**Kick-off: wheel drive motor for a robotic lawn mower**

Our customer, a large mower manufacturer, needs a geared electric motor for each driven wheel. The mower steers by running its two wheels at different speeds. We will supply 30,000 drives a year. The price is reopened every year, so this is a mid-priced product whose cost must have room to fall. Processes and suppliers are open.

**Performance**
- 2.5 N m at 35 rpm, both ways, without a break in air of 40 °C. In hotter air the mower may ask for less, if the drive reports its temperature.
- Short peaks of 4.5 N m, 16 W at the wheel.
- 25 V supply. Power switching and current limiting stay on the mower's main board, whose connectors will be agreed with us. Plugs must not be swappable or reversible.
- Wheel travel readable in at least 1,000 steps a turn.

**Loads and surroundings**
- The wheel carries 5 kg of the mower. Kerbs and drops give rare radial peaks of 1,000 N at the middle of the wheel's seat.
- Gearbox temperature from -15 to 80 °C. The mower's body keeps rain off, but dew forms inside.
- 3,000 running hours without service, and quiet enough for a garden in the evening.

**Interfaces, from the chassis mounting face**
- Chassis: pilot 25 mm in diameter and 2 mm high; four M4 threads, 8 mm deep, on a 35 mm circle.
- Wheel: outside hexagon, 17 mm across flats, from 3.5 to 21.5 mm ahead of the face; M6 stud ending 33 mm ahead.

**Room and mass**
- At most 150 mm behind the face with connectors, and 180 mm with the bend of the leads.
- Inside a 70 mm circle about the wheel's axis, apart from the leads.
- At most 750 g.

The dealer changes the drive as one unit.

---

**What the wheel asks for**

The steady load is 2.5 N m at 35 rpm (3.67 rad/s), or 9.2 W. The peak is 4.5 N m, or 16.5 W. The radial knock of 1,000 N acts 12.5 mm ahead of the mounting face, so it sizes the output bearings and shaft; the 5 kg standing load is small beside it.

**Why a small fast motor in line with the wheel**

A motor driving the wheel directly loses on length. A 45 mm stator 12 mm long gives about 34 mN m continuously. The wheel needs 74 times that. Torque grows with diameter squared times length, so even a 70 mm stator would be about 370 mm long.

A worm drive turns the motor across the axis. With its connectors the motor is 63 mm long, and with a worm wheel beside it, it leaves the 70 mm circle. Planetary stages keep everything on one axis and share each load among three planets.

Brushes would wear through 3,000 hours and need a separate travel sensor. A brushless motor uses Hall sensors to start smoothly under load, and these also count the wheel's travel.

**Three stages in one ring**

Two stages would need about 10:1 each. In a ring of 51 teeth that means a sun with fewer than six teeth. Three stages give 5.25 x 4.4 x 4.4 = 101.64, so the motor turns at 3,560 rpm. At 90 percent a stage, the gearing passes about 73 percent, and the motor must give 2.5 / (101.64 x 0.73) = 34 mN m.

All stages run in one straight ring of module 0.55, broached through a C45 tube in one pass. A helical first stage would be quieter but would need a ring of its own. The tube is 35 mm outside, with 2.8 mm of wall over the tooth roots.

The last two stages have suns of 15 teeth and planets of 18. The first has a pinion of 12 and planets of 19. Unshifted, that pair would need centres 0.275 mm closer than the 8.8 mm at which the planets run, so the pinion's teeth are shifted outward by 0.55 module.

**Steel where the torque is, acetal where the speed is**

The main board's current limit lets up to 5.0 N m through, and each output planet then pushes its pin with 5.0 / (3 x 0.009075) = 184 N, half from each mesh. On 9.7 mm of shared face, with a form factor of 0.31, the tooth root sees about 56 MPa. That is too near acetal's strength, so these planets are hardened sintered steel. One stage earlier the figure is about 16 MPa before losses, 18 with them. There and in the first stage I use acetal, which is quieter at speed but weak when hot.

The carriers are sintered. The first two are each made in one with the next sun and float in their meshes, which evens the load between planets. The sun that meets steel is induction-hardened; the one that meets acetal is not. Their plates are 5 and 4 mm thick, so that one 11.8 mm needle roller serves as planet pin for faces of 7 and 8 mm. Loose spring-steel discs close the open end of each planet row.

**A 1,000 N knock on a 10 mm shaft**

The two output bearings stand 19 mm apart, and the load acts 14.5 mm ahead of the front one. That one takes 1,000 x 33.5 / 19 = 1.76 kN and the rear one 0.76 kN. A caged 6900 is rated at 1.27 kN static and would be overloaded in front. A larger bearing doesn't go in through the 25 mm pilot, which leaves only 1.5 mm round a 22 mm seat. A full-complement 6900 carries 2 kN, and at 35 rpm it needs no cage.

The bearings stand against the two sides of one shoulder in the collar. Circlip and picked shim take inward thrust, the output carrier's boss outward thrust. The C45 shaft is weakest where its 8 mm hexagon leaves the hub: 9 N m on 55 mm³ gives 165 MPa, where normalised C45 yields at 340. Notch and torque have yet to be added; the step there may need a radius, or the shaft tempered steel.

The collar is turned from 6061-T6 bar. A casting would save chips, but pilot, spigot and both bearing seats would still need turning.

**A motor without a can**

The stack of 24 sheets is its own housing. The zinc flange holds 3.5 mm of it and the rear cap 4.5 mm, with 4 mm left bare to shed heat. Three M4 screws clamp the three together. At 720,000 sheets a year, stamping is the plain choice; half-sheared pegs lock the sheets in the die.

Six teeth face a four-pole bonded neodymium ring across 0.5 mm of air. The ring's poles are skewed by 30 degrees, one period of the cogging. Each tooth carries 90 turns of 0.315 mm wire. I estimate 0.037 N m an ampere, so the motor generates 0.037 x 373 = 13.8 V at speed and leaves 11 V of the supply to drive current. The coils should reach about 117 °C at rated torque in 40 °C air, so the insulators are glass-filled nylon.

The rotor's rear bearing is fast in the cap and the front one slides in the flange on a wave washer. Heat can then lengthen the parts without loading the bearings, and the sensor magnet keeps its distance from the Hall latches.

**Shapes that suit 30,000 a year**

Sintered pieces keep straight sides along the press. The shifted pinion's tooth tips are only 0.2 mm wide and don't fill well with pressed powder, so it is metal injection moulded. The flange is die-cast with drafted ribs, and only its spigot and two seats are turned. The cap is moulded in glass-filled PBT, which hardly swells in damp air; stack and bearing seats are bored in one chucking.

**Leads, sensors and dew**

Three phase leads push onto 4.8 mm tabs, and pockets in the cap keep most of a side pull off them. Their receptacles are alike and, if loose, could be swapped. A moulded holder is therefore glued round their sleeves, in a jig with the cap's pockets; it costs a small mould. Turned half round, it brings the outer two 3.4 mm off their tabs. Put on one tab aside, its cheeks land on the cap 0.4 mm before a receptacle meets a tab. The final test finds a lead glued into the wrong hole. Six light leads serve three Hall latches, a thermistor and their supply. The board is varnished against dew. The far plugs are keyed and differ in pitch and number of ways.

**Pins, and the order of assembly**

The tube joins collar and flange by four 2.5 mm pins at each end. A thread in the 2 mm lip would need locking and would leave the motor's angle to chance. At 5.0 N m a front pin carries 5.0 / (4 x 0.0155) = 81 N. The holes are reamed through tube and spigot together, and are blind in the spigots so that chips stay out of the gears.

The output end is built first, with the hub pressed on while the shaft's inner end can still stand on an anvil. Then come tube, front pins and the greased stages from the rear. The motor is built and tested alone, turned into mesh and pinned. As the rotor goes in, its front bearing meets the mouth of the flange's bore 0.3 mm before the magnet reaches the stack. The dealer undoes one nut, four screws and two plugs; the gearbox is not opened.

**Check against the brief**

The model that follows has neither the relay nor the brake discussed below for a wheel without power, and both must be settled before it is released.

Rated torque and speed at 25 V: met by estimate, at about 1.1 A, the motor's own losses included, and 13.8 V + 1.1 A x 5.5 ohms = 20 V warm; the temperature rise is to be tested. The peak: not yet shown, with the main board's current limit set to 2.1 A. At 1.9 A I expect 4.5 N m at most rotor angles, but only about 4.1 N m and 15 W at the worst, so the limit is 1.9 A x 4.5 / 4.1 = 2.1 A. At other angles the gears then see up to 4.5 x 2.1 / 1.9 = 5.0 N m. By these estimates the supply just allows it: at the worst angle the motor also generates less, 13.8 V x 4.1 / 4.5 = 12.6 V at full speed, and 12.6 V + 2.1 A x 5.5 ohms = 24.2 V, before the drop in bridge and leads. Whether warm coils reach 4.5 N m at every angle, and 16 W, is to be tested: at full speed they need 13.8 V + 1.9 A x 5.5 ohms = 24.3 V of the 25 V. The drop in bridge and leads must be worked out first; if too little is left, the coils need fewer turns of thicker wire and a higher current limit. Travel steps: met, 12 edges x 101.64 = 1,220 a turn. Temperature reporting: met by the thermistor.

Radial peak: met on paper by the bearings, the front one at 88 percent of its static rating, but open for the shaft. The 5 kg load: met, with 49 N x 33.5 / 19 = 86 N on that bearing's 2 kN. Chassis and wheel interfaces: met as drawn, with pilot 25 x 2 mm, four M4 8 mm deep on 35 mm, hexagon 17 mm from 3.5 to 21.5 mm ahead and M6 stud to 33 mm. Plugs: met at the mower's main board by keyed plugs, and at the motor by the keyed signal plug and the phase receptacles' holder. Room: met, with 136 of 150 mm to the connectors' ends, about 160 of 180 mm with the leads and 60 of 70 mm across the screw heads. Mass: met by estimate at 660 g, to be weighed.

The range from -15 to 80 °C, 3,000 hours, noise and dew are to be tested. The second stage's acetal teeth are the weak spot: I estimate a safety of 1.9 at rated torque and 40 °C, but about 1 if they spent their whole life at 80 °C. Their hot hours must be worked out; if they are too many, these planets must be sintered steel on a hardened sun. Price is not costed; the turned collar and tube are the first places to look for savings.

I see three more weaknesses, and all stay open. Only the bearings' own seals guard the gearbox; if dew gets past them, a seal must be added between hub and collar. Pressed pins and hexagon load the output carrier's 3.1 mm webs heavily, up to about 310 MPa by estimate at the tight end of both fits. Before release its sintered grade must be shown to bear that for life, or the fits be eased. And nothing holds the wheel without power: shorting the phases only slows it. On a slope the mower could roll into someone, so a safe stand without power is missed. The main board must short the phases by a relay that closes when power fails, and the customer has yet to agree to that. Closing at full speed, it lets the cold motor brake with up to 13.8 V / 4.0 ohms = 3.5 A, or 3.5 x 0.037 x 101.64 = 13 N m, and 13 / 0.73 = 18 N m with the gearing's losses, at a wheel that grips. The acetal teeth have to be calculated and tested for that jolt, or a resistor in series with the relay must soften it. The creep that remains has to be tested too; if it can still hurt, the rotor needs a spring-applied brake, which must fit into the 14 mm and 90 g still free.

design.py (build123d, millimetres) builds the pieces and their assembly, and ends with product, the parts list, where each made piece names the folder of its shop programs. Its other words: bodies: what moves as one, the first standing still; joins: how the copies of a body hold; joints: a tree, each at 0 in the pose drawn; couples: gears, screws, belts and cables; cables: drawn only; order: each copy with the way it comes from, and how far; show: about six seconds of the product at work; stands: false if it is held, hung or bolted down; mounted: what a wall, door or bench holds; set: formed after fitting; planet: wheels on a carrier; part_of: the larger machine; in_place: wound, tied or threaded where it sits; yearly: how many are made in a year; spec: the ratings, loads, sizes and flows of such a product; drives: what moves each axis; tools: tool points with their payload; tolerances: datums, sizes and fits that matter, by piece. Part 1 of 2:

FILE: design.py
"""Wheel drive gearmotor of a robotic lawn mower: a brushless motor on a three-stage planetary gearbox, 101.64 : 1.

Each piece has the motor's axis as its Z and the label side as its X. Names that end in _AT are stations along the axis,
counted from the mounting face toward the motor. A turned profile is a list of (radius, z) or (radius, z, chamfer).
"""
import math

from build123d import *


AXIS_HEIGHT = 28
WHEEL_ANGLE = -3.5
PRESS, LIGHT_PRESS = 0.02, 0.01  # interference of the press fits; the light one is for small bores in sintered or hardened steel
LEAD_IN, BORE_CHAMFER = 0.4, 0.3
UP = (Align.CENTER, Align.CENTER, Align.MIN)
OUTWARD = (Align.MIN, Align.CENTER)

# Gearing
MODULE, PRESSURE_ANGLE = 0.55, 20
RING_TEETH, RING_BORE = 51, 27.2
PINION_TEETH, PINION_SHIFT, PINION_D, PINION_L = 12, 0.55, 8.2, 8
FIRST_PLANET_TEETH = 19
SUN_TEETH, PLANET_TEETH = 15, 18  # second and third stage
FIRST_FACE, SECOND_FACE, THIRD_FACE = 7, 8, 10
STEEL_BACKLASH, PLASTIC_BACKLASH = 0.03, 0.07  # taken off each tooth
ROOT_FILLET = 0.3 * MODULE
TOOTH_LEAD_W, TOOTH_LEAD_H, TOOTH_LAND = 0.6, 0.35, 0.15  # the chamfer on the teeth's ends, and the flat in which it ends
PLANETS = 3
FIRST_ORBIT = MODULE * (RING_TEETH - FIRST_PLANET_TEETH) / 2
ORBIT = MODULE * (RING_TEETH - PLANET_TEETH) / 2
FIRST_RATIO, STAGE_RATIO = 1 + RING_TEETH / PINION_TEETH, 1 + RING_TEETH / SUN_TEETH
RATIO = FIRST_RATIO * STAGE_RATIO**2
PLANET_PIN_D, SHORT_PIN_L, LONG_PIN_L = 4, 11.8, 15.8  # needle rollers to DIN 5402, flush with their carriers' front faces
PIN_SEAT_D, PLASTIC_PLANET_BORE, STEEL_PLANET_BORE = PLANET_PIN_D - LIGHT_PRESS, 4.1, 4.05
OUTPUT_CARRIER_D, SUN_CARRIER_D = 30, 26.6
OUTPUT_CARRIER_T, SECOND_CARRIER_T, FIRST_CARRIER_T = 6, 4, 5
OUTPUT_PIN_ANGLE = 30  # the output carrier's pins stand opposite its hexagon's flats, away from the corners
CARRIER_BOSS_D, CARRIER_BOSS_H = 13.6, 0.6  # it bears on the rear wheel bearing's inner ring
DISC_D, DISC_BORE, DISC_T = 26.8, 10, 0.5
FLOAT = 0.1  # end play between neighbours in the gear train

# Collar: the face that bolts to the chassis, pilot 25 and four M4 on a 35 circle
COLLAR_D, COLLAR_L = 42.5, 18
PILOT_D, PILOT_L = 25, 2
MOUNT_CIRCLE, MOUNT_THREAD, MOUNT_DEPTH, MOUNT_DRILL_DEPTH = 35, 4, 8, 11
M4_TAP_DRILL = 3.3
COLLAR_LABEL_W, COLLAR_LABEL_L, COLLAR_LABEL_AT, COLLAR_LABEL_ANGLE = 20, 8, 5.5, 122
# Two full-complement 6900 stand against the two sides of one shoulder: the front one takes inward thrust, the rear one outward
WHEEL_BEARING = (10, 22, 6, 13.8, 3.2, 14)  # bore, outside, width, inner ring, ball, balls
WHEEL_BEARING_AT = -1
WHEEL_SEAT_PRESS, COLLAR_BORE = 0.018, 18.5  # the seats are N7
SHIM_D, SHIM_T = 16, 0.5  # DIN 988, behind the circlip; picked last, to leave the shaft under 0.1 of end play

# Gear tube and its pinned joints
TUBE_D, TUBE_L = 35, 55
LIP_BORE, SPIGOT_D, SPIGOT_L = 31, 30.97, 6
REAR_LIP_L, FRONT_LIP_L = SPIGOT_L + 0.2, 13  # the front lip also houses the output carrier
PIN_D, PIN_L, PIN_INSET, PIN_PROUD = 2.5, 5, 3, 0.1
PIN_HOLE_D, BLIND_PIN_DEPTH = PIN_D - PRESS, 3  # from the spigot's skin; blind, so that the reamer's chips stay out of the gearbox
PIN_ANGLES = (45, 135, 225, 315)  # also those of the mounting holes
MARK_Z, MARK_D = 29, 1.2  # a small dimple on the tube
TUBE_AT = COLLAR_L
FLANGE_AT = TUBE_AT + TUBE_L

# The gear train, from the output back to the motor
COLLAR_END = COLLAR_L + SPIGOT_L
REAR_WHEEL_BEARING_AT = COLLAR_END - WHEEL_BEARING[2]
OUTPUT_CARRIER_AT = COLLAR_END + CARRIER_BOSS_H
THIRD_PLANETS_AT = OUTPUT_CARRIER_AT + OUTPUT_CARRIER_T + FLOAT
SECOND_CARRIER_AT = THIRD_PLANETS_AT + THIRD_FACE + DISC_T + 2 * FLOAT
SECOND_PLANETS_AT = SECOND_CARRIER_AT + SECOND_CARRIER_T + FLOAT
FIRST_CARRIER_AT = SECOND_PLANETS_AT + SECOND_FACE + DISC_T + 2 * FLOAT
FIRST_PLANETS_AT = FIRST_CARRIER_AT + FIRST_CARRIER_T + FLOAT
PINION_AT = FIRST_PLANETS_AT + 1  # the flange's spigot is in the tube before the teeth meet
SUN_OVER = 0.4  # a sun is this much longer than its planets

# Hub and output shaft: the wheel takes a hexagon of 17 and an M6 nut
HUB_AF, HUB_L, HUB_AT = 17, 18, -21.5
HUB_GROOVE_W, HUB_GROOVE_DEPTH = 3.2, 0.4
HUB_LAND_D, HUB_LAND_H = 15.6, 0.25  # a round land stands on each end
STUD_D, STUD_AT, STUD_THREAD_L = 6, -33, 9
DRIVE_AF, DRIVE_D = 8, 9.1
FRONT_DRIVE_AF, REAR_DRIVE_AF = DRIVE_AF + PRESS, DRIVE_AF + LIGHT_PRESS  # on the shaft; the rear one is also riveted
JOURNAL_D = WHEEL_BEARING[0]
CLIP_T, CLIP_GROOVE_D, CLIP_GROOVE_W = 1, 9.6, 1.1  # DIN 471 10 x 1
CLIP_AT = WHEEL_BEARING_AT - SHIM_T - CLIP_T
FRONT_DRIVE = (HUB_AT + 0.5, HUB_AT + HUB_L)
RIVET_D, RIVET_H, RIVET_PIP_D = 10, 0.7, 7.9  # the shaft's end is riveted over the output carrier
RIVET_RECESS_D, RIVET_RECESS_DEPTH = 10.6, 0.8
REAR_DRIVE = (COLLAR_END, OUTPUT_CARRIER_AT + OUTPUT_CARRIER_T - RIVET_RECESS_DEPTH)
SHAFT_BLANK_END = REAR_DRIVE[1] + RIVET_H * (RIVET_D / RIVET_PIP_D)**2

# Stator: six teeth, under the six grooves of its skin
STACK_D, STACK_BORE, SHEET_T, SHEETS, STACK_AT = 45, 23, 0.5, 24, 88.5
STACK_L = SHEETS * SHEET_T
TOOTH_ANGLES = (30, 90, 150, 210, 270, 330)
TOOTH_W, SHOE_BACK, YOKE_R, SLOT_MOUTH = 4.6, 12.8, 19.4, 2.6
INTERLOCK_D, INTERLOCK_H, INTERLOCK_R = 1.6, 0.3, 19.6  # a half-sheared peg at each tooth's root is pressed into the next sheet
INTERLOCK_SLOT_L, INTERLOCK_CLEAR_D = 2.2, 2  # in the end lamination: three slots and three clearance holes
KEY_W, KEY_R = 6.6, 23.4
STACK_GROOVE_R, STACK_GROOVE_DEPTH = 1.7, 0.8
LINER_T, LINER_L, LINER_PLAY = 0.9, 5.8, 0.1
GUARD_H, INNER_GUARD, OUTER_GUARD, GUARD_W = 4, (12.3, 13.4), (18.9, 20), 10.4
COIL_SPAN, COIL_BUILD = (13.9, 17.5), 3.1

# Phase terminals: 4.8 x 0.8 tabs to DIN 46244
TERMINAL_ANGLES = (156, 180, 204)
TAB_W, TAB_T, TAB_R, TAB_HOLE = 4.8, 0.8, 19.8, 1.4
TANG_W, TANG_L, TANG_BITE = 2.6, 3, 0.1
TERMINAL_W, TERMINAL_SHOULDER_Z = 6.6, 6.2
WIRE_NOTCH_Z = (TANG_L + TERMINAL_SHOULDER_Z) / 2
TERMINAL_AT = STACK_AT + STACK_L + GUARD_H - TANG_L
RECEPTACLE_AT, RECEPTACLE_L, RECEPTACLE_DEPTH = 116.8, 19.5, 7
RECEPTACLE_W, RECEPTACLE_T, RECEPTACLE_BARREL_D = 6.6, 3.4, 5
HOLDER_SPAN, HOLDER_SWEEP, HOLDER_T, CHEEK_L = (15.8, 23.8), (81, 96), 3, 8  # the sweeps are those between and over its cheeks
HOLDER_AT = RECEPTACLE_AT + RECEPTACLE_L / 2 - CHEEK_L
TAB_TOP = RECEPTACLE_AT + RECEPTACLE_DEPTH - TERMINAL_AT
TAB_HOLE_Z = TAB_TOP - 3.4

# Rotor: the rear bearing is fast in the cap and locates it; the front one slides in the flange, on the wave washer
ROTOR_BEARING = (5, 16, 5, 8.5, 2.8, 7)  # 625
FRONT_BEARING_AT, REAR_BEARING_AT = 75, 103
FRONT_SEAT_PLAY = 0.015  # G7
WAVE_D, WAVE_BORE, WAVE_T, WAVE_H = 15.6, 12.8, 0.2, 0.9  # as fitted; 1.9 high when free
NOSE_D, SHOULDER_D, CORE_BORE, TAIL_D = 3, 7, 6, 4
CORE_D, MAGNET_D, GLUE_GAP = 15, 22, 0.1
SENSOR_MAGNET_D, SENSOR_MAGNET_T, SENSOR_MAGNET_AT = 12, 2.5, 110.3

# Motor flange
FLANGE_D, FLANGE_L, NECK_D, NECK_L, FLARE_L = 48.2, 19, 35.8, 1.5, 7.6
FLANGE_WALL, FLANGE_WEB, FLANGE_RIBS = 2.4, 2.2, 6
FLANGE_PAD_W, FLANGE_PAD_TOP, FLANGE_PAD_Z = 14, 24.7, 13
TIE_R, TIE_ANGLES, TIE_L = 26, (84, 204, 324), 30
FLANGE_EAR_W, FLANGE_EAR_R, FLANGE_EAR_Z = 6.6, 29, (7, 17.4)
RIM_NOTCH_W = 11.6  # the rim steps down to each ear
CAST_STOCK = 0.4
SEAT_PLAY = 0.05  # of the stack in the flange

# Rear cap
CAP_D, CAP_L, CAP_AT, CAP_DRAFT = 48.2, 24.3, 96, 0.75
SKIRT_LOW = 21.5  # the wall's lower half is shorter
CAP_PRESS, CAP_STOCK = 0.05, 0.2  # stack and bearing stay tight in the cap at 80 C; both seats are bored in one chucking
CAP_WALL, CAP_ROOM_R = 1.7, 21.7
PAD_W, PAD_TOP, PAD_L, PAD_BLEND = 22.6, 25.4, 18.7, 1.2
CAP_EAR_W, CAP_EAR_R, CAP_EAR_L, TIE_HOLE, SCALLOP_D = 7.6, 29.6, 14, 4.4, 8.3
BULKHEAD_Z = REAR_BEARING_AT + ROTOR_BEARING[2] - CAP_AT
BULKHEAD_T, SHAFT_WAY_D = 1.8, 12.5
CAP_CORNER_R, CAP_ROOT_R = BULKHEAD_T / 2, 0.5  # inside corners between walls, and the roots of ribs and bosses
NOTCH_W = 25.2
CHAMBER_BOTTOM, CHAMBER_WALL = -9.8, 2  # the walled room of the Hall sensors
BOARD_SCREWS, BOSS_D, PILOT_HOLE = ((7.5, 6), (7.5, -6)), 5, 1.9
PEG_D, PEG_H = 3.3, 0.8  # on each boss: it locates the board
POCKET_FOOT, POCKET_TOP, POCKET_SPAN, POCKET_SWEEP = BULKHEAD_Z + 1, 30, (16.6, 23.1), 77  # the block whose pockets take side loads off the tabs
POCKET_PLAY, POCKET_GAP = 0.05, 4.4  # play at the pockets' floor; the gap in one of them lets a tie screw's head pass
FUNNEL_MOUTH, FUNNEL_THROAT, FUNNEL_L = (2.8, 5.8), (1.2, 5.2), 1.3  # leads each tab through the bulkhead

# Hall board, cover and plug
BOARD_W, BOARD_BOTTOM, BOARD_TOP, BOARD_T, BOARD_HOLE = 17.8, -8.4, 20.2, 1, 3.4
BOARD_SHOULDER_W, BOARD_SHOULDER_H = 24.6, 3
BOARD_AT = CAP_AT + PAD_L
HALL_R, HALL_ANGLES = 4.6, (0, 120, 240)  # over the slots, 120 electrical degrees apart
SOCKET_X, SOCKET_WAYS, SOCKET_PITCH, SOCKET_PIN_HOLE = 13, 6, 2, 0.75  # JST PH
SOCKET_W, SOCKET_SPAN, SOCKET_H = 13.9, (-1.7, 2.8), 6
PLUG_AT, PLUG_L, GRIP_W, GRIP_TOP = BOARD_AT + BOARD_T + 1.5, 9.7, 13.2, 19.8
COVER_W, COVER_TOP, COVER_L, COVER_WALL = 20.8, 25, 4.7, 1.2
COVER_SEAM = 0.15  # the rim stands clear of the cap, so that the two screws clamp cover and board
COVER_AT = BOARD_AT + COVER_SEAM
COVER_BOSS_D, COVER_HOLE = 4.8, 2.5
COVER_GROOVE_W, COVER_GROOVE_DEPTH = 8, 0.3
SHROUD_Y, SHROUD_SPAN, SHROUD_TOP = (7.4, 8.6), (10.4, 17), 11.5
LUG_SPAN, LUG_Z = (18, 21), 2.1
LABEL_W, LABEL_L, LABEL_AT, LABEL_T = 26, 15, 98.5, 0.1

# Leads: points as (station, y, height above the axis)
SIGNAL_D, PHASE_D, WINDING_D = 1.25, 2.5, 0.35
SIGNAL_SLEEVE_D, PHASE_SLEEVE_D = 6.2, 6.8
SIGNAL_SLEEVE = ((137.5, -27.5, -12.5), (130.5, -38.5, -19), (122, -49, -23), (109.5, -60, -24.5), (96, -71, -24.9), (83, -81, -24.9), (62, -95, -24.9))
PHASE_SLEEVE = ((150, -23, -21), (136.5, -39, -23.5), (121, -56, -24.5), (105, -71.5, -24.5), (90.5, -86, -24.5), (75, -103, -24.5))
FAN_L, END_PLUG_L = 14, 18
SIGNAL_PLUG_PITCH, PHASE_PLUG_PITCH = 2.5, 4.2


def polar(radius, angle):
    return radius * math.cos(math.radians(angle)), radius * math.sin(math.radians(angle))


def slope(angle):
    return math.tan(math.radians(angle))


def chamfered(profile):
    """The profile's corner points, with each chamfer worked out."""
    points = []
    for k, (r, z, *size) in enumerate(profile):
        if not size:
            points.append((r, z))
            continue
        for other in (profile[k - 1], profile[(k + 1) % len(profile)]):
            share = size[0] / math.dist((r, z), other[:2])
            points.append((r + (other[0] - r) * share, z + (other[1] - z) * share))
    return points


def half_section(profile):
    """A turned profile as a sketch in the XZ plane."""
    with BuildSketch(Plane.XZ) as section:
        with BuildLine():
            Polyline(chamfered(profile), close=True)
        make_face()
    return section.sketch


def rounded_box(x0, x1, width, radius, z=0):
    """A rectangle from x0 to x1, even about the X axis, with round corners."""
    with BuildSketch(Plane.XY.offset(z)) as box:
        with Locations((x0, 0)):
            RectangleRounded(x1 - x0, width, radius, align=OUTWARD)
    return box.sketch


def drilled(d, depth, mouth=0):
    """The profile of a blind hole down from z = 0, with the drill's point and a countersunk mouth."""
    return [(0, 1), (d / 2 + mouth, 1), (d / 2 + mouth, 0), *([(d / 2, -mouth)] if mouth else []), (d / 2, -depth), (0, -depth - d / 2 / slope(59))]


def make_cutter(profile):
    with BuildPart() as cutter:
        revolve(half_section(profile), Axis.Z)
    return cutter.part


def radial(angle, radius, z):
    """A place on a cylinder, with Z pointing out of it."""
    return Rot(0, 0, angle) * Pos(radius, 0, z) * Rot(0, 90, 0)


def tooth_points(teeth, tip_r, root_r, thinning, shift=0):
    """One flank from root to tip as (radius, half angle): the root, then start, middle and end of the involute."""
    pitch_r = MODULE * teeth / 2
    base_r = pitch_r * math.cos(math.radians(PRESSURE_ANGLE))
    involute = lambda r: math.tan(roll := math.acos(min(base_r / r, 1))) - roll
    thickness = MODULE * (math.pi / 2 + 2 * shift * slope(PRESSURE_ANGLE)) - thinning
    start = max(base_r, root_r)
    return [(r, math.degrees(thickness / 2 / pitch_r + involute(pitch_r) - involute(r))) for r in (root_r, start, (start + tip_r) / 2, tip_r)]


def gear(teeth, thinning, shift=0, tip_r=None, root_r=None, turn=0, root_fillet=ROOT_FILLET):
    """A spur gear's outline, with a tooth at the angle turn."""
    tip_r, root_r = tip_r or tip_radius(teeth), root_r or MODULE * (teeth / 2 - 1.25 + shift)
    root, *flank = tooth_points(teeth, tip_r, root_r, thinning, shift)
    pitch = 360 / teeth
    with BuildSketch() as outline:
        with BuildLine():
            for middle in (turn + k * pitch for k in range(teeth)):
                for side in (-1, 1):
                    ThreePointArc([polar(r, middle + side * a) for r, a in flank])
                    if flank[0][0] > root_r:
                        Line([polar(r, middle + side * a) for r, a in (root, flank[0])])
                ThreePointArc([polar(tip_r, middle + side * flank[-1][1]) for side in (-1, 0, 1)])
                ThreePointArc([polar(root_r, middle + a) for a in (root[1], pitch / 2, pitch - root[1])])
        make_face()
        if root_fillet:
            fillet([v for v in outline.vertices() if math.isclose(math.hypot(v.X, v.Y), root_r)], root_fillet)
    return outline.sketch


def tooth_lead(tip_r, z, inward):
    """The half section that chamfers the teeth at the end face z; inward is +1 if the gear lies above that face."""
    land, depth = tip_r - TOOTH_LAND, z + inward * TOOTH_LEAD_H
    return half_section([(land - TOOTH_LEAD_W, z), (land, depth), (tip_r + 1, depth), (tip_r + 1, z)])


def tip_radius(teeth):
    return MODULE * (teeth / 2 + 1)


def ring_gaps():
    """The room inside the ring's teeth."""
    return gear(RING_TEETH, -STEEL_BACKLASH, tip_r=MODULE * (RING_TEETH / 2 + 1.25), root_r=RING_BORE / 2, root_fillet=0)


def hexagon(across_flats, z=0):
    with BuildSketch(Plane.XY.offset(z)) as outline:
        RegularPolygon(across_flats / 2, 6, major_radius=False)
    return outline.sketch


# ---------------------------------------------------------------- output end

def hub_outline():
    with BuildSketch() as outline:
        add(hexagon(HUB_AF))
        fillet(outline.vertices(), 0.3)
        with PolarLocations(HUB_AF / 2, 6, start_angle=30):
            RectangleRounded(2 * HUB_GROOVE_DEPTH, HUB_GROOVE_W, 0.25, mode=Mode.SUBTRACT)
    return outline.sketch


def make_hub():
    with BuildPart() as hub:
        extrude(hub_outline(), HUB_L)
        for face, step in ((0, HUB_LAND_H), (HUB_L, HUB_L - HUB_LAND_H)):
            revolve(half_section([(HUB_LAND_D / 2 - HUB_LAND_H, face), (HUB_LAND_D / 2, step), (HUB_AF, step), (HUB_AF, face)]), Axis.Z, mode=Mode.SUBTRACT)
        extrude(hexagon(DRIVE_AF), HUB_L, mode=Mode.SUBTRACT)
    return hub.part


OUTPUT_SHAFT_PROFILE = [
    (0, STUD_AT), (STUD_D / 2, STUD_AT, 0.7), (STUD_D / 2, FRONT_DRIVE[0]), (DRIVE_D / 2, FRONT_DRIVE[0], 0.8), (DRIVE_D / 2, FRONT_DRIVE[1]),
    (JOURNAL_D / 2, FRONT_DRIVE[1], 0.2), (JOURNAL_D / 2, REAR_DRIVE[0]), (DRIVE_D / 2, REAR_DRIVE[0]), (DRIVE_D / 2, REAR_DRIVE[1] - 0.6),
    (RIVET_PIP_D / 2, REAR_DRIVE[1]), (RIVET_PIP_D / 2, SHAFT_BLANK_END), (0, SHAFT_BLANK_END)]


def make_shaft_blank():
    with BuildPart() as shaft:
        revolve(half_section(OUTPUT_SHAFT_PROFILE), Axis.Z)
        with BuildSketch(Plane.XY.offset(CLIP_AT)):  # circlip groove
            Circle(JOURNAL_D)
            Circle(CLIP_GROOVE_D / 2, mode=Mode.SUBTRACT)
        extrude(amount=CLIP_GROOVE_W, mode=Mode.SUBTRACT)
        for (start, end), across in ((FRONT_DRIVE, FRONT_DRIVE_AF), (REAR_DRIVE, REAR_DRIVE_AF)):
            with BuildSketch(Plane.XY.offset(start)):
                Circle(JOURNAL_D)
                add(hexagon(across), mode=Mode.SUBTRACT)
            extrude(amount=end - start, mode=Mode.SUBTRACT)
    return shaft.part


def make_output_shaft():
    with BuildPart() as shaft:
        add(make_shaft_blank())
        with Locations((0, 0, REAR_DRIVE[1])):
            Cylinder(RIVET_D / 2, OUTPUT_CARRIER_T, align=UP, mode=Mode.SUBTRACT)
            Cylinder(RIVET_D / 2, RIVET_H, align=UP)
    return shaft.part


WHEEL_SEAT_END = WHEEL_BEARING_AT + WHEEL_BEARING[2]
WHEEL_SEAT_R = (WHEEL_BEARING[1] - WHEEL_SEAT_PRESS) / 2
COLLAR_OUTSIDE = [
    (PILOT_D / 2, -PILOT_L, 0.3), (PILOT_D / 2, 0), (COLLAR_D / 2, 0, 0.5), (COLLAR_D / 2, COLLAR_L, 0.5),
    (SPIGOT_D / 2, COLLAR_L), (SPIGOT_D / 2, COLLAR_END, LEAD_IN)]
COLLAR_INSIDE = [
    (WHEEL_SEAT_R, COLLAR_END, 0.3), (WHEEL_SEAT_R, REAR_WHEEL_BEARING_AT), (COLLAR_BORE / 2, REAR_WHEEL_BEARING_AT),
    (COLLAR_BORE / 2, WHEEL_SEAT_END), (WHEEL_SEAT_R, WHEEL_SEAT_END), (WHEEL_SEAT_R, -PILOT_L, 0.3)]


def make_collar():
    with BuildPart() as collar:
        revolve(half_section(COLLAR_OUTSIDE + COLLAR_INSIDE), Axis.Z)
        with Locations([Pos(*polar(MOUNT_CIRCLE / 2, a)) * Rot(180, 0, 0) for a in PIN_ANGLES]):
            add(make_cutter(drilled(MOUNT_THREAD, MOUNT_DEPTH, 0.3)[:-1] + [(0, -MOUNT_DEPTH)]), mode=Mode.SUBTRACT)
            add(make_cutter(drilled(M4_TAP_DRILL, MOUNT_DRILL_DEPTH)), mode=Mode.SUBTRACT)
        with Locations([radial(a, SPIGOT_D / 2, COLLAR_L + PIN_INSET) for a in PIN_ANGLES]):
            add(make_cutter(drilled(PIN_HOLE_D, BLIND_PIN_DEPTH)), mode=Mode.SUBTRACT)
    return collar.part


# ---------------------------------------------------------------- gearbox

TUBE_OUTSIDE = [(TUBE_D / 2, 0, 0.2), (TUBE_D / 2, TUBE_L, 0.2)]
TUBE_INSIDE = [
    (LIP_BORE / 2, TUBE_L, 0.3), (LIP_BORE / 2, TUBE_L - REAR_LIP_L), (RING_BORE / 2, TUBE_L - REAR_LIP_L, LEAD_IN),
    (RING_BORE / 2, FRONT_LIP_L), (LIP_BORE / 2, FRONT_LIP_L), (LIP_BORE / 2, 0, 0.3)]
TUBE_PIN_ROWS = (PIN_INSET, TUBE_L - PIN_INSET)
TUBE_COUNTERSINK = 3


def make_gear_tube():
    with BuildPart() as tube:
        revolve(half_section(TUBE_OUTSIDE + TUBE_INSIDE), Axis.Z)
        extrude(ring_gaps(), TUBE_L, mode=Mode.SUBTRACT)
        with Locations([radial(a, TUBE_D / 2, z) for a in PIN_ANGLES for z in TUBE_PIN_ROWS]):
            CounterSinkHole(PIN_HOLE_D / 2, TUBE_COUNTERSINK / 2, depth=3, counter_sink_angle=90)
        with Locations(radial(PIN_ANGLES[-1], TUBE_D / 2, MARK_Z)):
            add(make_cutter(drilled(MARK_D, 0.1)), mode=Mode.SUBTRACT)
    return tube.part


def make_carrier_plate(diameter, thickness, orbit, pin_angle=0):
    with BuildPart() as plate:
        Cylinder(diameter / 2, thickness, align=UP)
        with Locations((0, 0, thickness)), PolarLocations(orbit, PLANETS, start_angle=pin_angle):
            CounterSinkHole(PIN_SEAT_D / 2, PIN_SEAT_D / 2 + BORE_CHAMFER, counter_sink_angle=90)
    return plate.part


def make_output_carrier():
    with BuildPart() as carrier:
        add(make_carrier_plate(OUTPUT_CARRIER_D, OUTPUT_CARRIER_T, ORBIT, OUTPUT_PIN_ANGLE))
        with Locations((0, 0, -CARRIER_BOSS_H)):
            Cone(CARRIER_BOSS_D / 2 - 0.1, CARRIER_BOSS_D / 2, CARRIER_BOSS_H, align=UP)
        extrude(hexagon(DRIVE_AF, -CARRIER_BOSS_H), CARRIER_BOSS_H + OUTPUT_CARRIER_T, mode=Mode.SUBTRACT)
        with Locations((0, 0, OUTPUT_CARRIER_T - RIVET_RECESS_DEPTH)):
            Cone(RIVET_RECESS_D / 2 - 0.15, RIVET_RECESS_D / 2, RIVET_RECESS_DEPTH, align=UP, mode=Mode.SUBTRACT)
    return carrier.part


def sun_outline():
    return gear(SUN_TEETH, STEEL_BACKLASH, turn=180 / SUN_TEETH)


def make_sun_carrier(thickness, orbit, sun_l):
    """The next stage's sun stands on the plate's underside."""
    with BuildPart() as carrier:
        add(make_carrier_plate(SUN_CARRIER_D, thickness, orbit))
        extrude(sun_outline(), sun_l, dir=(0, 0, -1))
        revolve(tooth_lead(tip_radius(SUN_TEETH), -sun_l, 1), Axis.Z, mode=Mode.SUBTRACT)
    return carrier.part


def make_second_carrier():
    return make_sun_carrier(SECOND_CARRIER_T, ORBIT, THIRD_FACE + SUN_OVER)


def make_first_carrier():
    return make_sun_carrier(FIRST_CARRIER_T, FIRST_ORBIT, SECOND_FACE + SUN_OVER)


def make_gear(outline, tip_r, face, bore):
    """Alike at both ends, so that it goes in either way up."""
    with BuildPart() as wheel:
        extrude(outline, face, dir=(0, 0, 1))
        Hole(bore / 2)
        chamfer([e for e in wheel.edges().filter_by(GeomType.CIRCLE) if math.isclose(e.radius, bore / 2)], BORE_CHAMFER)
        for end, inward in ((0, 1), (face, -1)):
            revolve(tooth_lead(tip_r, end, inward), Axis.Z, mode=Mode.SUBTRACT)
    return wheel.part


def make_third_planet():
    return make_gear(gear(PLANET_TEETH, STEEL_BACKLASH), tip_radius(PLANET_TEETH), THIRD_FACE, STEEL_PLANET_BORE)


def make_second_planet():
    return make_gear(gear(PLANET_TEETH, PLASTIC_BACKLASH), tip_radius(PLANET_TEETH), SECOND_FACE, PLASTIC_PLANET_BORE)


def make_first_planet():
    return make_gear(gear(FIRST_PLANET_TEETH, PLASTIC_BACKLASH), tip_radius(FIRST_PLANET_TEETH), FIRST_FACE, PLASTIC_PLANET_BORE)


def make_pinion():
    return make_gear(gear(PINION_TEETH, STEEL_BACKLASH, PINION_SHIFT, tip_r=PINION_D / 2), PINION_D / 2, PINION_L, NOSE_D)


def make_ring(outside, bore, thickness):
    with BuildPart() as ring:
        Cylinder(outside / 2, thickness, align=UP)
        Hole(bore / 2)
    return ring.part


def make_thrust_disc():
    return make_ring(DISC_D, DISC_BORE, DISC_T)


# ---------------------------------------------------------------- motor flange

STACK_SEAT_Z = STACK_AT - FLANGE_AT
FRONT_SEAT_Z = FRONT_BEARING_AT - WAVE_H - FLANGE_AT
FRONT_SEAT_R = (ROTOR_BEARING[1] + FRONT_SEAT_PLAY) / 2
BOSS_TOP = STACK_SEAT_Z - 1.2  # the long bore guides the front bearing before the magnet enters the stack
PINION_WAY_D, FLANGE_BOSS_D, RECESS_D, FLANGE_RIB_TOP = 12, 20, 21.8, 6
FLANGE_ROOM_R = FLANGE_D / 2 - FLANGE_WALL - 0.2
SPIGOT_PROFILE = [(SPIGOT_D / 2, -SPIGOT_L, LEAD_IN), (SPIGOT_D / 2, 0)]
STACK_SEAT_PROFILE = [((STACK_D + SEAT_PLAY) / 2, FLANGE_L, 0.3), ((STACK_D + SEAT_PLAY) / 2, STACK_SEAT_Z)]
FRONT_SEAT_PROFILE = [(FRONT_SEAT_R, BOSS_TOP, LEAD_IN), (FRONT_SEAT_R, FRONT_SEAT_Z)]


def rounded_section(points, *corners):
    """A half section in the XZ plane; each corner is (point, radius)."""
    with BuildSketch(Plane.XZ) as section:
        with BuildLine():
            Polyline(points, close=True)
        make_face()
        for corner, radius in corners:
            fillet(section.vertices().sort_by_distance((*corner, 0))[0], radius)
    return section.sketch


def flange_outside():
    """The casting's round skin, with stock on the spigot and its shoulder."""
    spigot, end = SPIGOT_D / 2 + CAST_STOCK, -SPIGOT_L - CAST_STOCK
    neck, flare = (NECK_D / 2 + 0.05, NECK_L), (FLANGE_D / 2 - 0.25, FLARE_L)
    return rounded_section([(0, end), (spigot - 0.1, end), (spigot + 0.05, -CAST_STOCK), (NECK_D / 2, -CAST_STOCK), neck, flare,
                            (FLANGE_D / 2, FLANGE_L), (0, FLANGE_L)], (neck, 2.5), (flare, 5))


def flange_inside():
    """Its hollow, with stock on both seats and their shoulders."""
    seat, bearing, end = STACK_D / 2 - CAST_STOCK, ROTOR_BEARING[1] / 2 - CAST_STOCK, -SPIGOT_L - CAST_STOCK
    flare, floor = (FLANGE_ROOM_R - 0.3, FLARE_L + 1.2), (NECK_D / 2 - 2.6, FLANGE_WEB)
    boss_foot, recess = (FLANGE_BOSS_D / 2 + 0.4, FLANGE_WEB), (RECESS_D / 2 - 0.25, -0.4)
    return rounded_section([
        (0, FLANGE_L), (seat + 0.1, FLANGE_L), (seat - 0.05, STACK_SEAT_Z + CAST_STOCK), (FLANGE_ROOM_R, STACK_SEAT_Z + CAST_STOCK), flare, floor, boss_foot,
        (FLANGE_BOSS_D / 2, BOSS_TOP), (bearing + 0.15, BOSS_TOP), (bearing - 0.2, FRONT_SEAT_Z + CAST_STOCK), (PINION_WAY_D / 2 + 0.15, FRONT_SEAT_Z + CAST_STOCK),
        (PINION_WAY_D / 2, recess[1]), recess, (RECESS_D / 2, end), (0, end)], (flare, 3), (floor, 1.5), (boss_foot, 1), (recess, 1))


def ears(angles, inside, outside, width, corner, z=0):
    with BuildSketch(Plane.XY.offset(z)) as outline:
        for angle in angles:
            add(rounded_box(inside, outside, width, corner), rotation=angle)
    return outline.sketch


def make_flange_hollow():
    with BuildPart() as hollow:
        revolve(flange_inside(), Axis.Z)
        with BuildSketch(Plane.XY.offset(FLANGE_RIB_TOP)):  # ribs from the bearing boss to the flare
            with PolarLocations(FLANGE_BOSS_D / 2 - 1, FLANGE_RIBS):
                Rectangle(FLANGE_ROOM_R, 1.4, align=OUTWARD)
        extrude(amount=FLANGE_WEB - 1 - FLANGE_RIB_TOP, taper=-3, mode=Mode.SUBTRACT)
    return hollow.part


def make_rim_notches():
    """Where the rim steps down to the ears."""
    with BuildPart() as notches:
        extrude(ears(TIE_ANGLES, FLANGE_ROOM_R - 2, FLANGE_D, RIM_NOTCH_W, 1, FLANGE_EAR_Z[1]), FLANGE_L - FLANGE_EAR_Z[1], taper=-5)
    return notches.part


def make_flange_casting():
    ear_foot, below_rim = FLANGE_EAR_Z[0], lambda edge: edge.center().Z < FLANGE_L - 0.1
    with BuildPart() as ear:
        extrude(rounded_box(FLANGE_ROOM_R - 3, FLANGE_EAR_R, FLANGE_EAR_W, 1.9, FLANGE_L), ear_foot - FLANGE_L, taper=1)
        fillet(ear.faces().sort_by(Axis.Z)[0].edges(), 0.6)
    with BuildPart() as pad:  # the hood over the stack's key
        ramp = (FLANGE_PAD_TOP - 0.15, FLANGE_PAD_Z)
        side = rounded_section([(0, FLARE_L - 1), (FLANGE_ROOM_R - 1, FLARE_L - 1), ramp, (FLANGE_PAD_TOP, FLANGE_L), (0, FLANGE_L)], (ramp, 5))
        extrude(side, FLANGE_D, both=True)
        extrude(rounded_box(NECK_D / 2, FLANGE_D, FLANGE_PAD_W, 1, FLANGE_L), FLARE_L - FLANGE_L, taper=1, mode=Mode.INTERSECT)
        fillet(pad.edges().filter_by(lambda edge: abs(edge.center().Y) > 1 and edge.center().X > FLANGE_ROOM_R + 0.5).filter_by(below_rim), 0.8)
    with BuildPart() as casting:
        revolve(flange_outside(), Axis.Z)
        add(pad.part)
        fillet(casting.edges(Select.NEW).filter_by(below_rim), 0.8)
        with Locations([Rot(0, 0, a) for a in TIE_ANGLES]):
            add(ear.part)
        fillet(casting.edges(Select.NEW).filter_by(below_rim), 1.8)
        with Locations([(*polar(TIE_R - 1.2, a), ear_foot) for a in TIE_ANGLES]):  # relief in front of each screw's tip
            Cone(2.9, 2.7, FLARE_L / 2, align=(Align.CENTER, Align.CENTER, Align.MAX), mode=Mode.SUBTRACT)
        add(make_flange_hollow(), mode=Mode.SUBTRACT)
        add(make_rim_notches(), mode=Mode.SUBTRACT)
        extrude(rounded_box(FLANGE_ROOM_R - 1, KEY_R + 0.25, KEY_W + 0.4, 0.4, FLANGE_L), STACK_SEAT_Z - 0.2 - FLANGE_L, taper=1.5, mode=Mode.SUBTRACT)
    return casting.part


def make_motor_flange():
    far = FLANGE_D
    with BuildPart() as flange:
        add(make_flange_casting())
        revolve(half_section([(0, -SPIGOT_L), *SPIGOT_PROFILE, (far, 0), (far, -far), (0, -far)]), Axis.Z, mode=Mode.SUBTRACT)
        for mouth, shoulder in (STACK_SEAT_PROFILE, FRONT_SEAT_PROFILE):
            r, z, lead = mouth
            revolve(half_section([(0, z), (r + lead, z), (r, z - lead), shoulder, (0, shoulder[1])]), Axis.Z, mode=Mode.SUBTRACT)
        with Locations([radial(a, SPIGOT_D / 2, -PIN_INSET) for a in PIN_ANGLES]):
            add(make_cutter(drilled(PIN_HOLE_D, BLIND_PIN_DEPTH)), mode=Mode.SUBTRACT)
        with Locations([(*polar(TIE_R, a), FLANGE_EAR_Z[1]) for a in TIE_ANGLES]):
            Hole(MOUNT_THREAD / 2, FLANGE_EAR_Z[1] - FLANGE_EAR_Z[0] + 0.1)
    return flange.part


# ---------------------------------------------------------------- rotor

NOSE_R, CORE_SEAT_R = (NOSE_D + LIGHT_PRESS) / 2, (CORE_BORE + LIGHT_PRESS) / 2
ROTOR_SHAFT_PROFILE = [
    (0, 0), (NOSE_R, 0, 0.3), (NOSE_R, PINION_L), (ROTOR_BEARING[0] / 2, PINION_L, 0.3),
    (ROTOR_BEARING[0] / 2, FRONT_BEARING_AT + ROTOR_BEARING[2] - PINION_AT), (SHOULDER_D / 2, FRONT_BEARING_AT + ROTOR_BEARING[2] - PINION_AT),
    (SHOULDER_D / 2, STACK_AT - PINION_AT), (CORE_SEAT_R, STACK_AT - PINION_AT), (CORE_SEAT_R, REAR_BEARING_AT - PINION_AT),
    (ROTOR_BEARING[0] / 2, REAR_BEARING_AT - PINION_AT), (ROTOR_BEARING[0] / 2, SENSOR_MAGNET_AT - PINION_AT, 0.3), (TAIL_D / 2, SENSOR_MAGNET_AT - PINION_AT),
    (TAIL_D / 2, SENSOR_MAGNET_AT + SENSOR_MAGNET_T - PINION_AT, 0.3), (0, SENSOR_MAGNET_AT + SENSOR_MAGNET_T - PINION_AT)]


def make_rotor_shaft():
    with BuildPart() as shaft:
        revolve(half_section(ROTOR_SHAFT_PROFILE), Axis.Z)
    return shaft.part


def make_rotor_core():
    with BuildPart() as core:
        add(make_ring(CORE_D, CORE_BORE, STACK_L))
        chamfer(core.edges().filter_by(GeomType.CIRCLE).group_by(SortBy.RADIUS)[0], BORE_CHAMFER)
    return core.part


def make_rotor_magnet():
    """Resin-bonded: it grows with heat as its core does. Its poles are skewed by 30 degrees, one period of the cogging."""
    with BuildPart() as magnet:
        add(make_ring(MAGNET_D, CORE_D + GLUE_GAP, STACK_L))
        chamfer(magnet.edges().filter_by(GeomType.CIRCLE), BORE_CHAMFER)
    return magnet.part


def make_sensor_magnet():
    return make_ring(SENSOR_MAGNET_D, TAIL_D + GLUE_GAP / 2, SENSOR_MAGNET_T)


# ---------------------------------------------------------------- stator

def slots(lining=0, z=0):
    """The six winding rooms, inside a lining of that thickness."""
    with BuildSketch(Plane.XY.offset(z)) as rooms:
        Circle(YOKE_R - lining)
        add(hexagon(2 * (SHOE_BACK + lining)), mode=Mode.SUBTRACT)
        for angle in TOOTH_ANGLES[:3]:
            Rectangle(STACK_D, TOOTH_W + 2 * lining, rotation=angle, mode=Mode.SUBTRACT)
        fillet(rooms.vertices(), max(1.1 - lining, 0.3))
    return rooms.sketch


def stack_outline():
    with BuildSketch() as outline:
        Circle(STACK_D / 2)
        add(rounded_box(YOKE_R, KEY_R, KEY_W, 0.4))
        with Locations([polar(STACK_D / 2 + STACK_GROOVE_R - STACK_GROOVE_DEPTH, a) for a in TOOTH_ANGLES]):
            Circle(STACK_GROOVE_R, mode=Mode.SUBTRACT)
    return outline.sketch


def slot_punches():
    """The winding rooms with their mouths."""
    with BuildSketch() as punches:
        add(slots())
        with PolarLocations(STACK_BORE / 2 - 1, len(TOOTH_ANGLES)):
            Rectangle(5, SLOT_MOUTH, align=OUTWARD)
    return punches.sketch


def interlocks():
    return [polar(INTERLOCK_R, a) for a in TOOTH_ANGLES]


def make_sheet():
    with BuildPart() as sheet:
        with BuildSketch():
            add(stack_outline())
            add(slot_punches(), mode=Mode.SUBTRACT)
            Circle(STACK_BORE / 2, mode=Mode.SUBTRACT)
        extrude(amount=SHEET_T)
    return sheet.part


def make_lamination():
    """The die presses its pegs into the pits of the next sheet, and so drops the stack as one body."""
    with BuildPart() as lamination:
        add(make_sheet())
        with Locations(interlocks()):
            Cylinder(INTERLOCK_D / 2, INTERLOCK_H, align=UP, mode=Mode.SUBTRACT)
        with Locations([(x, y, SHEET_T) for x, y in interlocks()]):
            Cylinder((INTERLOCK_D + PRESS) / 2, INTERLOCK_H, align=UP)
    return lamination.part


def make_end_lamination():
    """It has no pegs: it parts one stack from the next, and leaves the rear face flat.
    Three radial slots grip every other peg by its flanks, whatever the pegs' distances; the other three pegs stand free in holes."""
    with BuildPart() as lamination:
        add(make_sheet())
        with BuildSketch():
            with PolarLocations(INTERLOCK_R, len(TOOTH_ANGLES) // 2, start_angle=TOOTH_ANGLES[0]):
                SlotOverall(INTERLOCK_SLOT_L, INTERLOCK_D)
        extrude(amount=SHEET_T, mode=Mode.SUBTRACT)
        with Locations(interlocks()[1::2]):
            Hole(INTERLOCK_CLEAR_D / 2)
    return lamination.part


def make_needle_ways():
    """The slits by which the winding needle passes the insulator."""
    with BuildPart() as ways:
        with BuildSketch(Plane.XY.offset(LINER_T)):
            with PolarLocations(STACK_BORE / 2 - 1, len(TOOTH_ANGLES)):
                Rectangle(6, SLOT_MOUTH + 0.7, align=OUTWARD)
        extrude(amount=-LINER_T - LINER_L, taper=3)
    return ways.part


def make_front_insulator():
    """An end plate on the stack's face, six liners in its slots, and guards that keep the coils in."""
    (foot, back), (inner, outer) = INNER_GUARD, OUTER_GUARD
    with BuildPart() as insulator:
        revolve(half_section([(STACK_BORE / 2 + 0.3, 0), (outer, 0), (outer - 0.1, GUARD_H), (inner + 0.1, GUARD_H),
                              (inner, LINER_T), (STACK_BORE / 2 + 0.35, LINER_T)]), Axis.Z)
        extrude(slots(LINER_PLAY), -LINER_L, taper=0.5)
        extrude(slots(LINER_T, LINER_T), -LINER_T - LINER_L, taper=0.5, mode=Mode.SUBTRACT)
        extrude(ears(TOOTH_ANGLES, foot, back, GUARD_W, 0.4, LINER_T), GUARD_H - LINER_T, taper=1)
        add(make_needle_ways(), mode=Mode.SUBTRACT)
    return insulator.part


def make_rear_insulator():
    """The same, with three pockets for the terminals."""
    with BuildPart() as insulator:
        add(make_front_insulator())
        extrude(ears(TERMINAL_ANGLES, TAB_R - 1.25, TAB_R + 1.3, TERMINAL_W, 0.5), GUARD_H, taper=0.5)
        with BuildSketch(Plane.XY.offset(GUARD_H)):
            for angle in TERMINAL_ANGLES:
                with Locations(polar(TAB_R, angle)):
                    Rectangle(TAB_T, TANG_W - TANG_BITE, rotation=angle)
        extrude(amount=-TANG_L - 0.2, mode=Mode.SUBTRACT)
    return insulator.part


def make_coil():
    """It lies round the tooth on +X; z = 0 is the middle of the stack."""
    wide, long = TOOTH_W + 2 * LINER_T + 0.14, STACK_L + 2 * LINER_T
    with BuildPart() as coil:
        with BuildSketch(Plane.YZ.offset(COIL_SPAN[0])):
            RectangleRounded(wide + 2 * COIL_BUILD, long + 2 * COIL_BUILD, COIL_BUILD + 1)
        extrude(amount=COIL_SPAN[1] - COIL_SPAN[0])
        fillet([e for f in coil.faces().filter_by(Axis.X) for e in f.edges()], 1)
        Box(STACK_D, wide, long, mode=Mode.SUBTRACT)
    return coil.part


def terminal_front():
    """The terminal's outline as (half width, z): barbed tang, shoulders with a notch for the winding wire, and tab."""
    shank, shoulder, notch = TANG_W / 2 - 0.2, TERMINAL_W / 2, (WIRE_NOTCH_Z - TAB_T / 2, WIRE_NOTCH_Z + TAB_T / 2)
    half = [(shank - 0.3, 0), (TANG_W / 2, 1.6), (TANG_W / 2, 1.9), (shank, 1.9), (shank, TANG_L), (shoulder, TANG_L),
            (shoulder, notch[0]), (TAB_W / 2, notch[0]), (TAB_W / 2, notch[1]), (shoulder, notch[1]),
            (shoulder, TERMINAL_SHOULDER_Z), (TAB_W / 2, TERMINAL_SHOULDER_Z), (TAB_W / 2, TAB_TOP - 1), (TAB_W / 2 - 0.7, TAB_TOP)]
    return half + [(-y, z) for y, z in reversed(half)]


def make_phase_terminal():
    """Its shoulders stand on the insulator when a lead is pushed on, and meet the cap's bulkhead when one is pulled off."""
    with BuildPart() as terminal:
        with BuildSketch(Plane.YZ.offset(TAB_R - TAB_T / 2)):
            Polygon(*terminal_front(), align=None)
            with Locations((0, TAB_HOLE_Z)):
                Circle(TAB_HOLE / 2, mode=Mode.SUBTRACT)
        extrude(amount=TAB_T)
    return terminal.part


# ---------------------------------------------------------------- rear cap, Hall board and cover

REGISTER_R, REAR_SEAT_R = (STACK_D - CAP_PRESS) / 2, (ROTOR_BEARING[1] - CAP_PRESS) / 2
REGISTER_PROFILE = [(REGISTER_R, 0, LEAD_IN), (REGISTER_R, STACK_AT + STACK_L - CAP_AT)]
REAR_SEAT_PROFILE = [(REAR_SEAT_R, REAR_BEARING_AT - CAP_AT - BORE_CHAMFER, BORE_CHAMFER), (REAR_SEAT_R, BULKHEAD_Z)]


def cap_outline():
    """The round wall, blended into its three ears."""
    with BuildSketch() as outline:
        Circle(CAP_D / 2)
        add(ears(TIE_ANGLES, 0, CAP_EAR_R, CAP_EAR_W, 2.4))
        fillet([v for v in outline.vertices() if math.isclose(math.hypot(v.X, v.Y), CAP_D / 2) and abs(v.Y) > 1], 2)
    return outline.sketch


def pad_outline():
    """The round wall, blended into the label's pad."""
    with BuildSketch() as outline:
        Circle(CAP_D / 2)
        add(rounded_box(0, PAD_TOP, PAD_W, 1.6))
        fillet([v for v in outline.vertices() if math.isclose(abs(v.Y), PAD_W / 2) and math.isclose(math.hypot(v.X, v.Y), CAP_D / 2)], PAD_BLEND)
    return outline.sketch


def make_cap_room():
    """What the stator and the rear bearing take up, in front of the bulkhead; both seats and their shoulders have stock for boring."""
    seat, seat_r, bearing_r = REGISTER_PROFILE[1][1] - CAP_STOCK, REGISTER_R - CAP_STOCK, ROTOR_BEARING[1] / 2
    boss, pocket, floor = REAR_SEAT_PROFILE[0][1], REAR_SEAT_R - CAP_STOCK, BULKHEAD_Z - CAP_STOCK
    with BuildPart() as room:
        with BuildSketch(Plane.XZ) as section:
            with BuildLine():
                Polyline((0, 0), (seat_r + 0.05, 0), (seat_r, seat), (CAP_ROOM_R, seat), (CAP_ROOM_R - 0.15, BULKHEAD_Z),
                         (bearing_r + 2.1, BULKHEAD_Z), (bearing_r + 1.95, boss), (pocket, boss), (pocket - 0.08, floor), (0, floor), close=True)
            make_face()
        revolve(axis=Axis.Z)
        extrude(rounded_box(OUTER_GUARD[0] - 2, PAD_TOP - CAP_WALL + 0.1, PAD_W - 2 * CAP_WALL, 1.2), BULKHEAD_Z, taper=0.5)  # the hollow of the pad
        fillet(room.faces().sort_by(Axis.Z)[-1].edges(), CAP_CORNER_R)
        with BuildSketch(Plane.XY.offset(BULKHEAD_Z)):  # two ribs that clock the cap on the stack's key
            with Locations([(STACK_D / 2 - 0.1, side * (KEY_W / 2 + 0.85)) for side in (1, -1)]):
                RectangleRounded(3, 1.3, 0.3, align=OUTWARD)
        extrude(amount=-BULKHEAD_Z, taper=0.5, mode=Mode.SUBTRACT)
        fillet(room.edges(Select.NEW).filter_by(lambda edge: edge.center().Z > 1), CAP_ROOT_R)
    return room.part


def pocket_block_outline(z, outer=POCKET_SPAN[1], inner=POCKET_SPAN[0], sweep=POCKET_SWEEP):
    with BuildSketch(Plane.XY.offset(z)) as outline:
        Circle(outer)
        Circle(inner, mode=Mode.SUBTRACT)
        Polygon((0, 0), *[polar(2 * outer, TERMINAL_ANGLES[1] + side * sweep / 2) for side in (-1, 1)], align=None, mode=Mode.INTERSECT)
        fillet(outline.vertices(), 1.2)
    return outline.sketch

def make_cap_well():
    """The hollow behind the bulkhead, round the sensor chamber's wall, the pockets' block and the screws' scallops."""
    floor = BULKHEAD_Z + BULKHEAD_T
    with BuildPart() as well:
        with BuildSketch(Plane.XY.offset(CAP_L)):
            Circle(CAP_D / 2 - CAP_L * slope(CAP_DRAFT) - CAP_WALL)
            with Locations([polar(TIE_R, a) for a in TIE_ANGLES]):
                Circle(SCALLOP_D / 2 + CAP_WALL - 0.2, mode=Mode.SUBTRACT)
        extrude(amount=floor - CAP_L, taper=1)
        extrude(rounded_box(CHAMBER_BOTTOM - 0.1, CAP_D, COVER_W + 0.2, 3, floor), CAP_L - floor, taper=1, mode=Mode.SUBTRACT)
        extrude(pocket_block_outline(POCKET_FOOT, CAP_EAR_R), POCKET_TOP - POCKET_FOOT, taper=0.5, mode=Mode.SUBTRACT)
        at_wall = lambda edge: floor + 1 < edge.center().Z < CAP_L - 1 and math.hypot(edge.center().X, edge.center().Y) > TAB_R
        fillet(well.edges().filter_by(at_wall), CAP_CORNER_R + 0.1)
        fillet(well.faces().sort_by(Axis.Z)[0].edges(), CAP_CORNER_R)
    return well.part


def make_sensor_chamber():
    """The Hall sensors' room, with the bosses of the board's screws tied to its walls."""
    floor = BULKHEAD_Z + BULKHEAD_T
    with BuildPart() as chamber:
        extrude(rounded_box(CHAMBER_BOTTOM + CHAMBER_WALL, PAD_TOP - CAP_WALL - 0.2, COVER_W - 2 * CHAMBER_WALL, 1.5, PAD_L), floor - PAD_L, taper=1)
        fillet(chamber.faces().sort_by(Axis.Z)[0].edges(), CAP_CORNER_R)
        with BuildSketch(Plane.XY.offset(PAD_L)):
            for x, y in BOARD_SCREWS:
                SlotCenterPoint((x, 2 * y), (x, y), BOSS_D)
        extrude(amount=floor - PAD_L, taper=-1, mode=Mode.SUBTRACT)
        fillet(chamber.edges(Select.NEW).filter_by(lambda edge: edge.center().Z < PAD_L - 1), CAP_ROOT_R)
    return chamber.part


def tab_way(size, z):
    """A rectangle about the tab that stands on +X; size is (radial, across)."""
    return rounded_box(TAB_R - size[0] / 2, TAB_R + size[0] / 2, size[1], 0.3, z)


def make_terminal_way():
    """A funnel for the tab, its slot through the bulkhead, and the receptacle's pocket."""
    floor = BULKHEAD_Z + BULKHEAD_T
    pocket_t, pocket_w = RECEPTACLE_T + POCKET_PLAY, RECEPTACLE_W + POCKET_PLAY
    with BuildPart() as way_through:
        loft([tab_way(FUNNEL_MOUTH, BULKHEAD_Z), tab_way(FUNNEL_THROAT, BULKHEAD_Z + FUNNEL_L)], ruled=True)
        extrude(tab_way(FUNNEL_MOUTH, BULKHEAD_Z), -1)
        extrude(tab_way(FUNNEL_THROAT, BULKHEAD_Z + FUNNEL_L), BULKHEAD_T - FUNNEL_L)
        extrude(rounded_box(TAB_R - pocket_t / 2, TAB_R + pocket_t / 2, pocket_w, 0.8, floor), POCKET_TOP - floor, taper=-0.5)
    return way_through.part


def make_cap_moulding():
    with BuildPart() as cap:
        extrude(cap_outline(), CAP_EAR_L)
        draft(cap.faces().filter_by(Axis.Z, reverse=True), Plane.XY, CAP_DRAFT)
        extrude(pad_outline(), CAP_L, taper=CAP_DRAFT)
        add(make_cap_room(), mode=Mode.SUBTRACT)
        add(make_cap_well(), mode=Mode.SUBTRACT)
        add(make_sensor_chamber(), mode=Mode.SUBTRACT)
        extrude(rounded_box(CHAMBER_BOTTOM - 0.5, CAP_D, NOTCH_W, 1, PAD_L), CAP_L - PAD_L, taper=-1, mode=Mode.SUBTRACT)  # where the cover lies
        extrude(rounded_box(-CAP_D, polar(TIE_R, TIE_ANGLES[0])[0], 2 * CAP_D, 1, SKIRT_LOW), CAP_L, taper=-1, mode=Mode.SUBTRACT)
        extrude(pocket_block_outline(POCKET_FOOT), POCKET_TOP - POCKET_FOOT, taper=0.5)
        with Locations([Rot(0, 0, a) for a in TERMINAL_ANGLES]):
            add(make_terminal_way(), mode=Mode.SUBTRACT)
        extrude(ears(TERMINAL_ANGLES[2:], TAB_R, TIE_R, POCKET_GAP, 0.3, CAP_EAR_L), POCKET_TOP - CAP_EAR_L, taper=-0.5, mode=Mode.SUBTRACT)
        with Locations([(*polar(TIE_R, a), CAP_EAR_L) for a in TIE_ANGLES]):
            Cone(SCALLOP_D / 2, SCALLOP_D / 2 + 0.15, POCKET_TOP - CAP_EAR_L, align=UP, mode=Mode.SUBTRACT)
        with Locations([polar(TIE_R, a) for a in TIE_ANGLES]):
            Cone(TIE_HOLE / 2 - 0.05, TIE_HOLE / 2 + 0.08, CAP_EAR_L, align=UP, mode=Mode.SUBTRACT)
        with Locations((0, 0, BULKHEAD_Z - 1)):  # the way for the shaft and its sensor magnet
            Cylinder(SHAFT_WAY_D / 2, BULKHEAD_T + 1, align=UP, mode=Mode.SUBTRACT)
        with Locations([(x, y, PAD_L) for x, y in BOARD_SCREWS]):
            Cone(PEG_D / 2, PEG_D / 2 - 0.05, PEG_H, align=UP)
            Hole(PILOT_HOLE / 2, PAD_L - BULKHEAD_Z - 0.8)
    return cap.part


def make_rear_cap():
    with BuildPart() as cap:
        add(make_cap_moulding())
        for (r, z, lead), shoulder in (REGISTER_PROFILE, REAR_SEAT_PROFILE):
            revolve(half_section([(0, z), (r + lead, z), (r, z + lead), shoulder, (0, shoulder[1])]), Axis.Z, mode=Mode.SUBTRACT)
    return cap.part


def board_outline():
    with BuildSketch() as outline:
        add(rounded_box(BOARD_BOTTOM, BOARD_TOP - 1, BOARD_W, 2))
        add(rounded_box(BOARD_TOP - BOARD_SHOULDER_H, BOARD_TOP, BOARD_SHOULDER_W, 0.5))
    return outline.sketch


def socket_pins():
    return [(SOCKET_X, (k - (SOCKET_WAYS - 1) / 2) * SOCKET_PITCH) for k in range(SOCKET_WAYS)]


def make_hall_board():
    """The sensors stand on its underside, toward the magnet; the socket stands on top."""
    with BuildPart() as board:
        extrude(board_outline(), BOARD_T)
        with Locations(BOARD_SCREWS):
            Hole(BOARD_HOLE / 2)
        with Locations(socket_pins()):
            Hole(SOCKET_PIN_HOLE / 2)
    return board.part
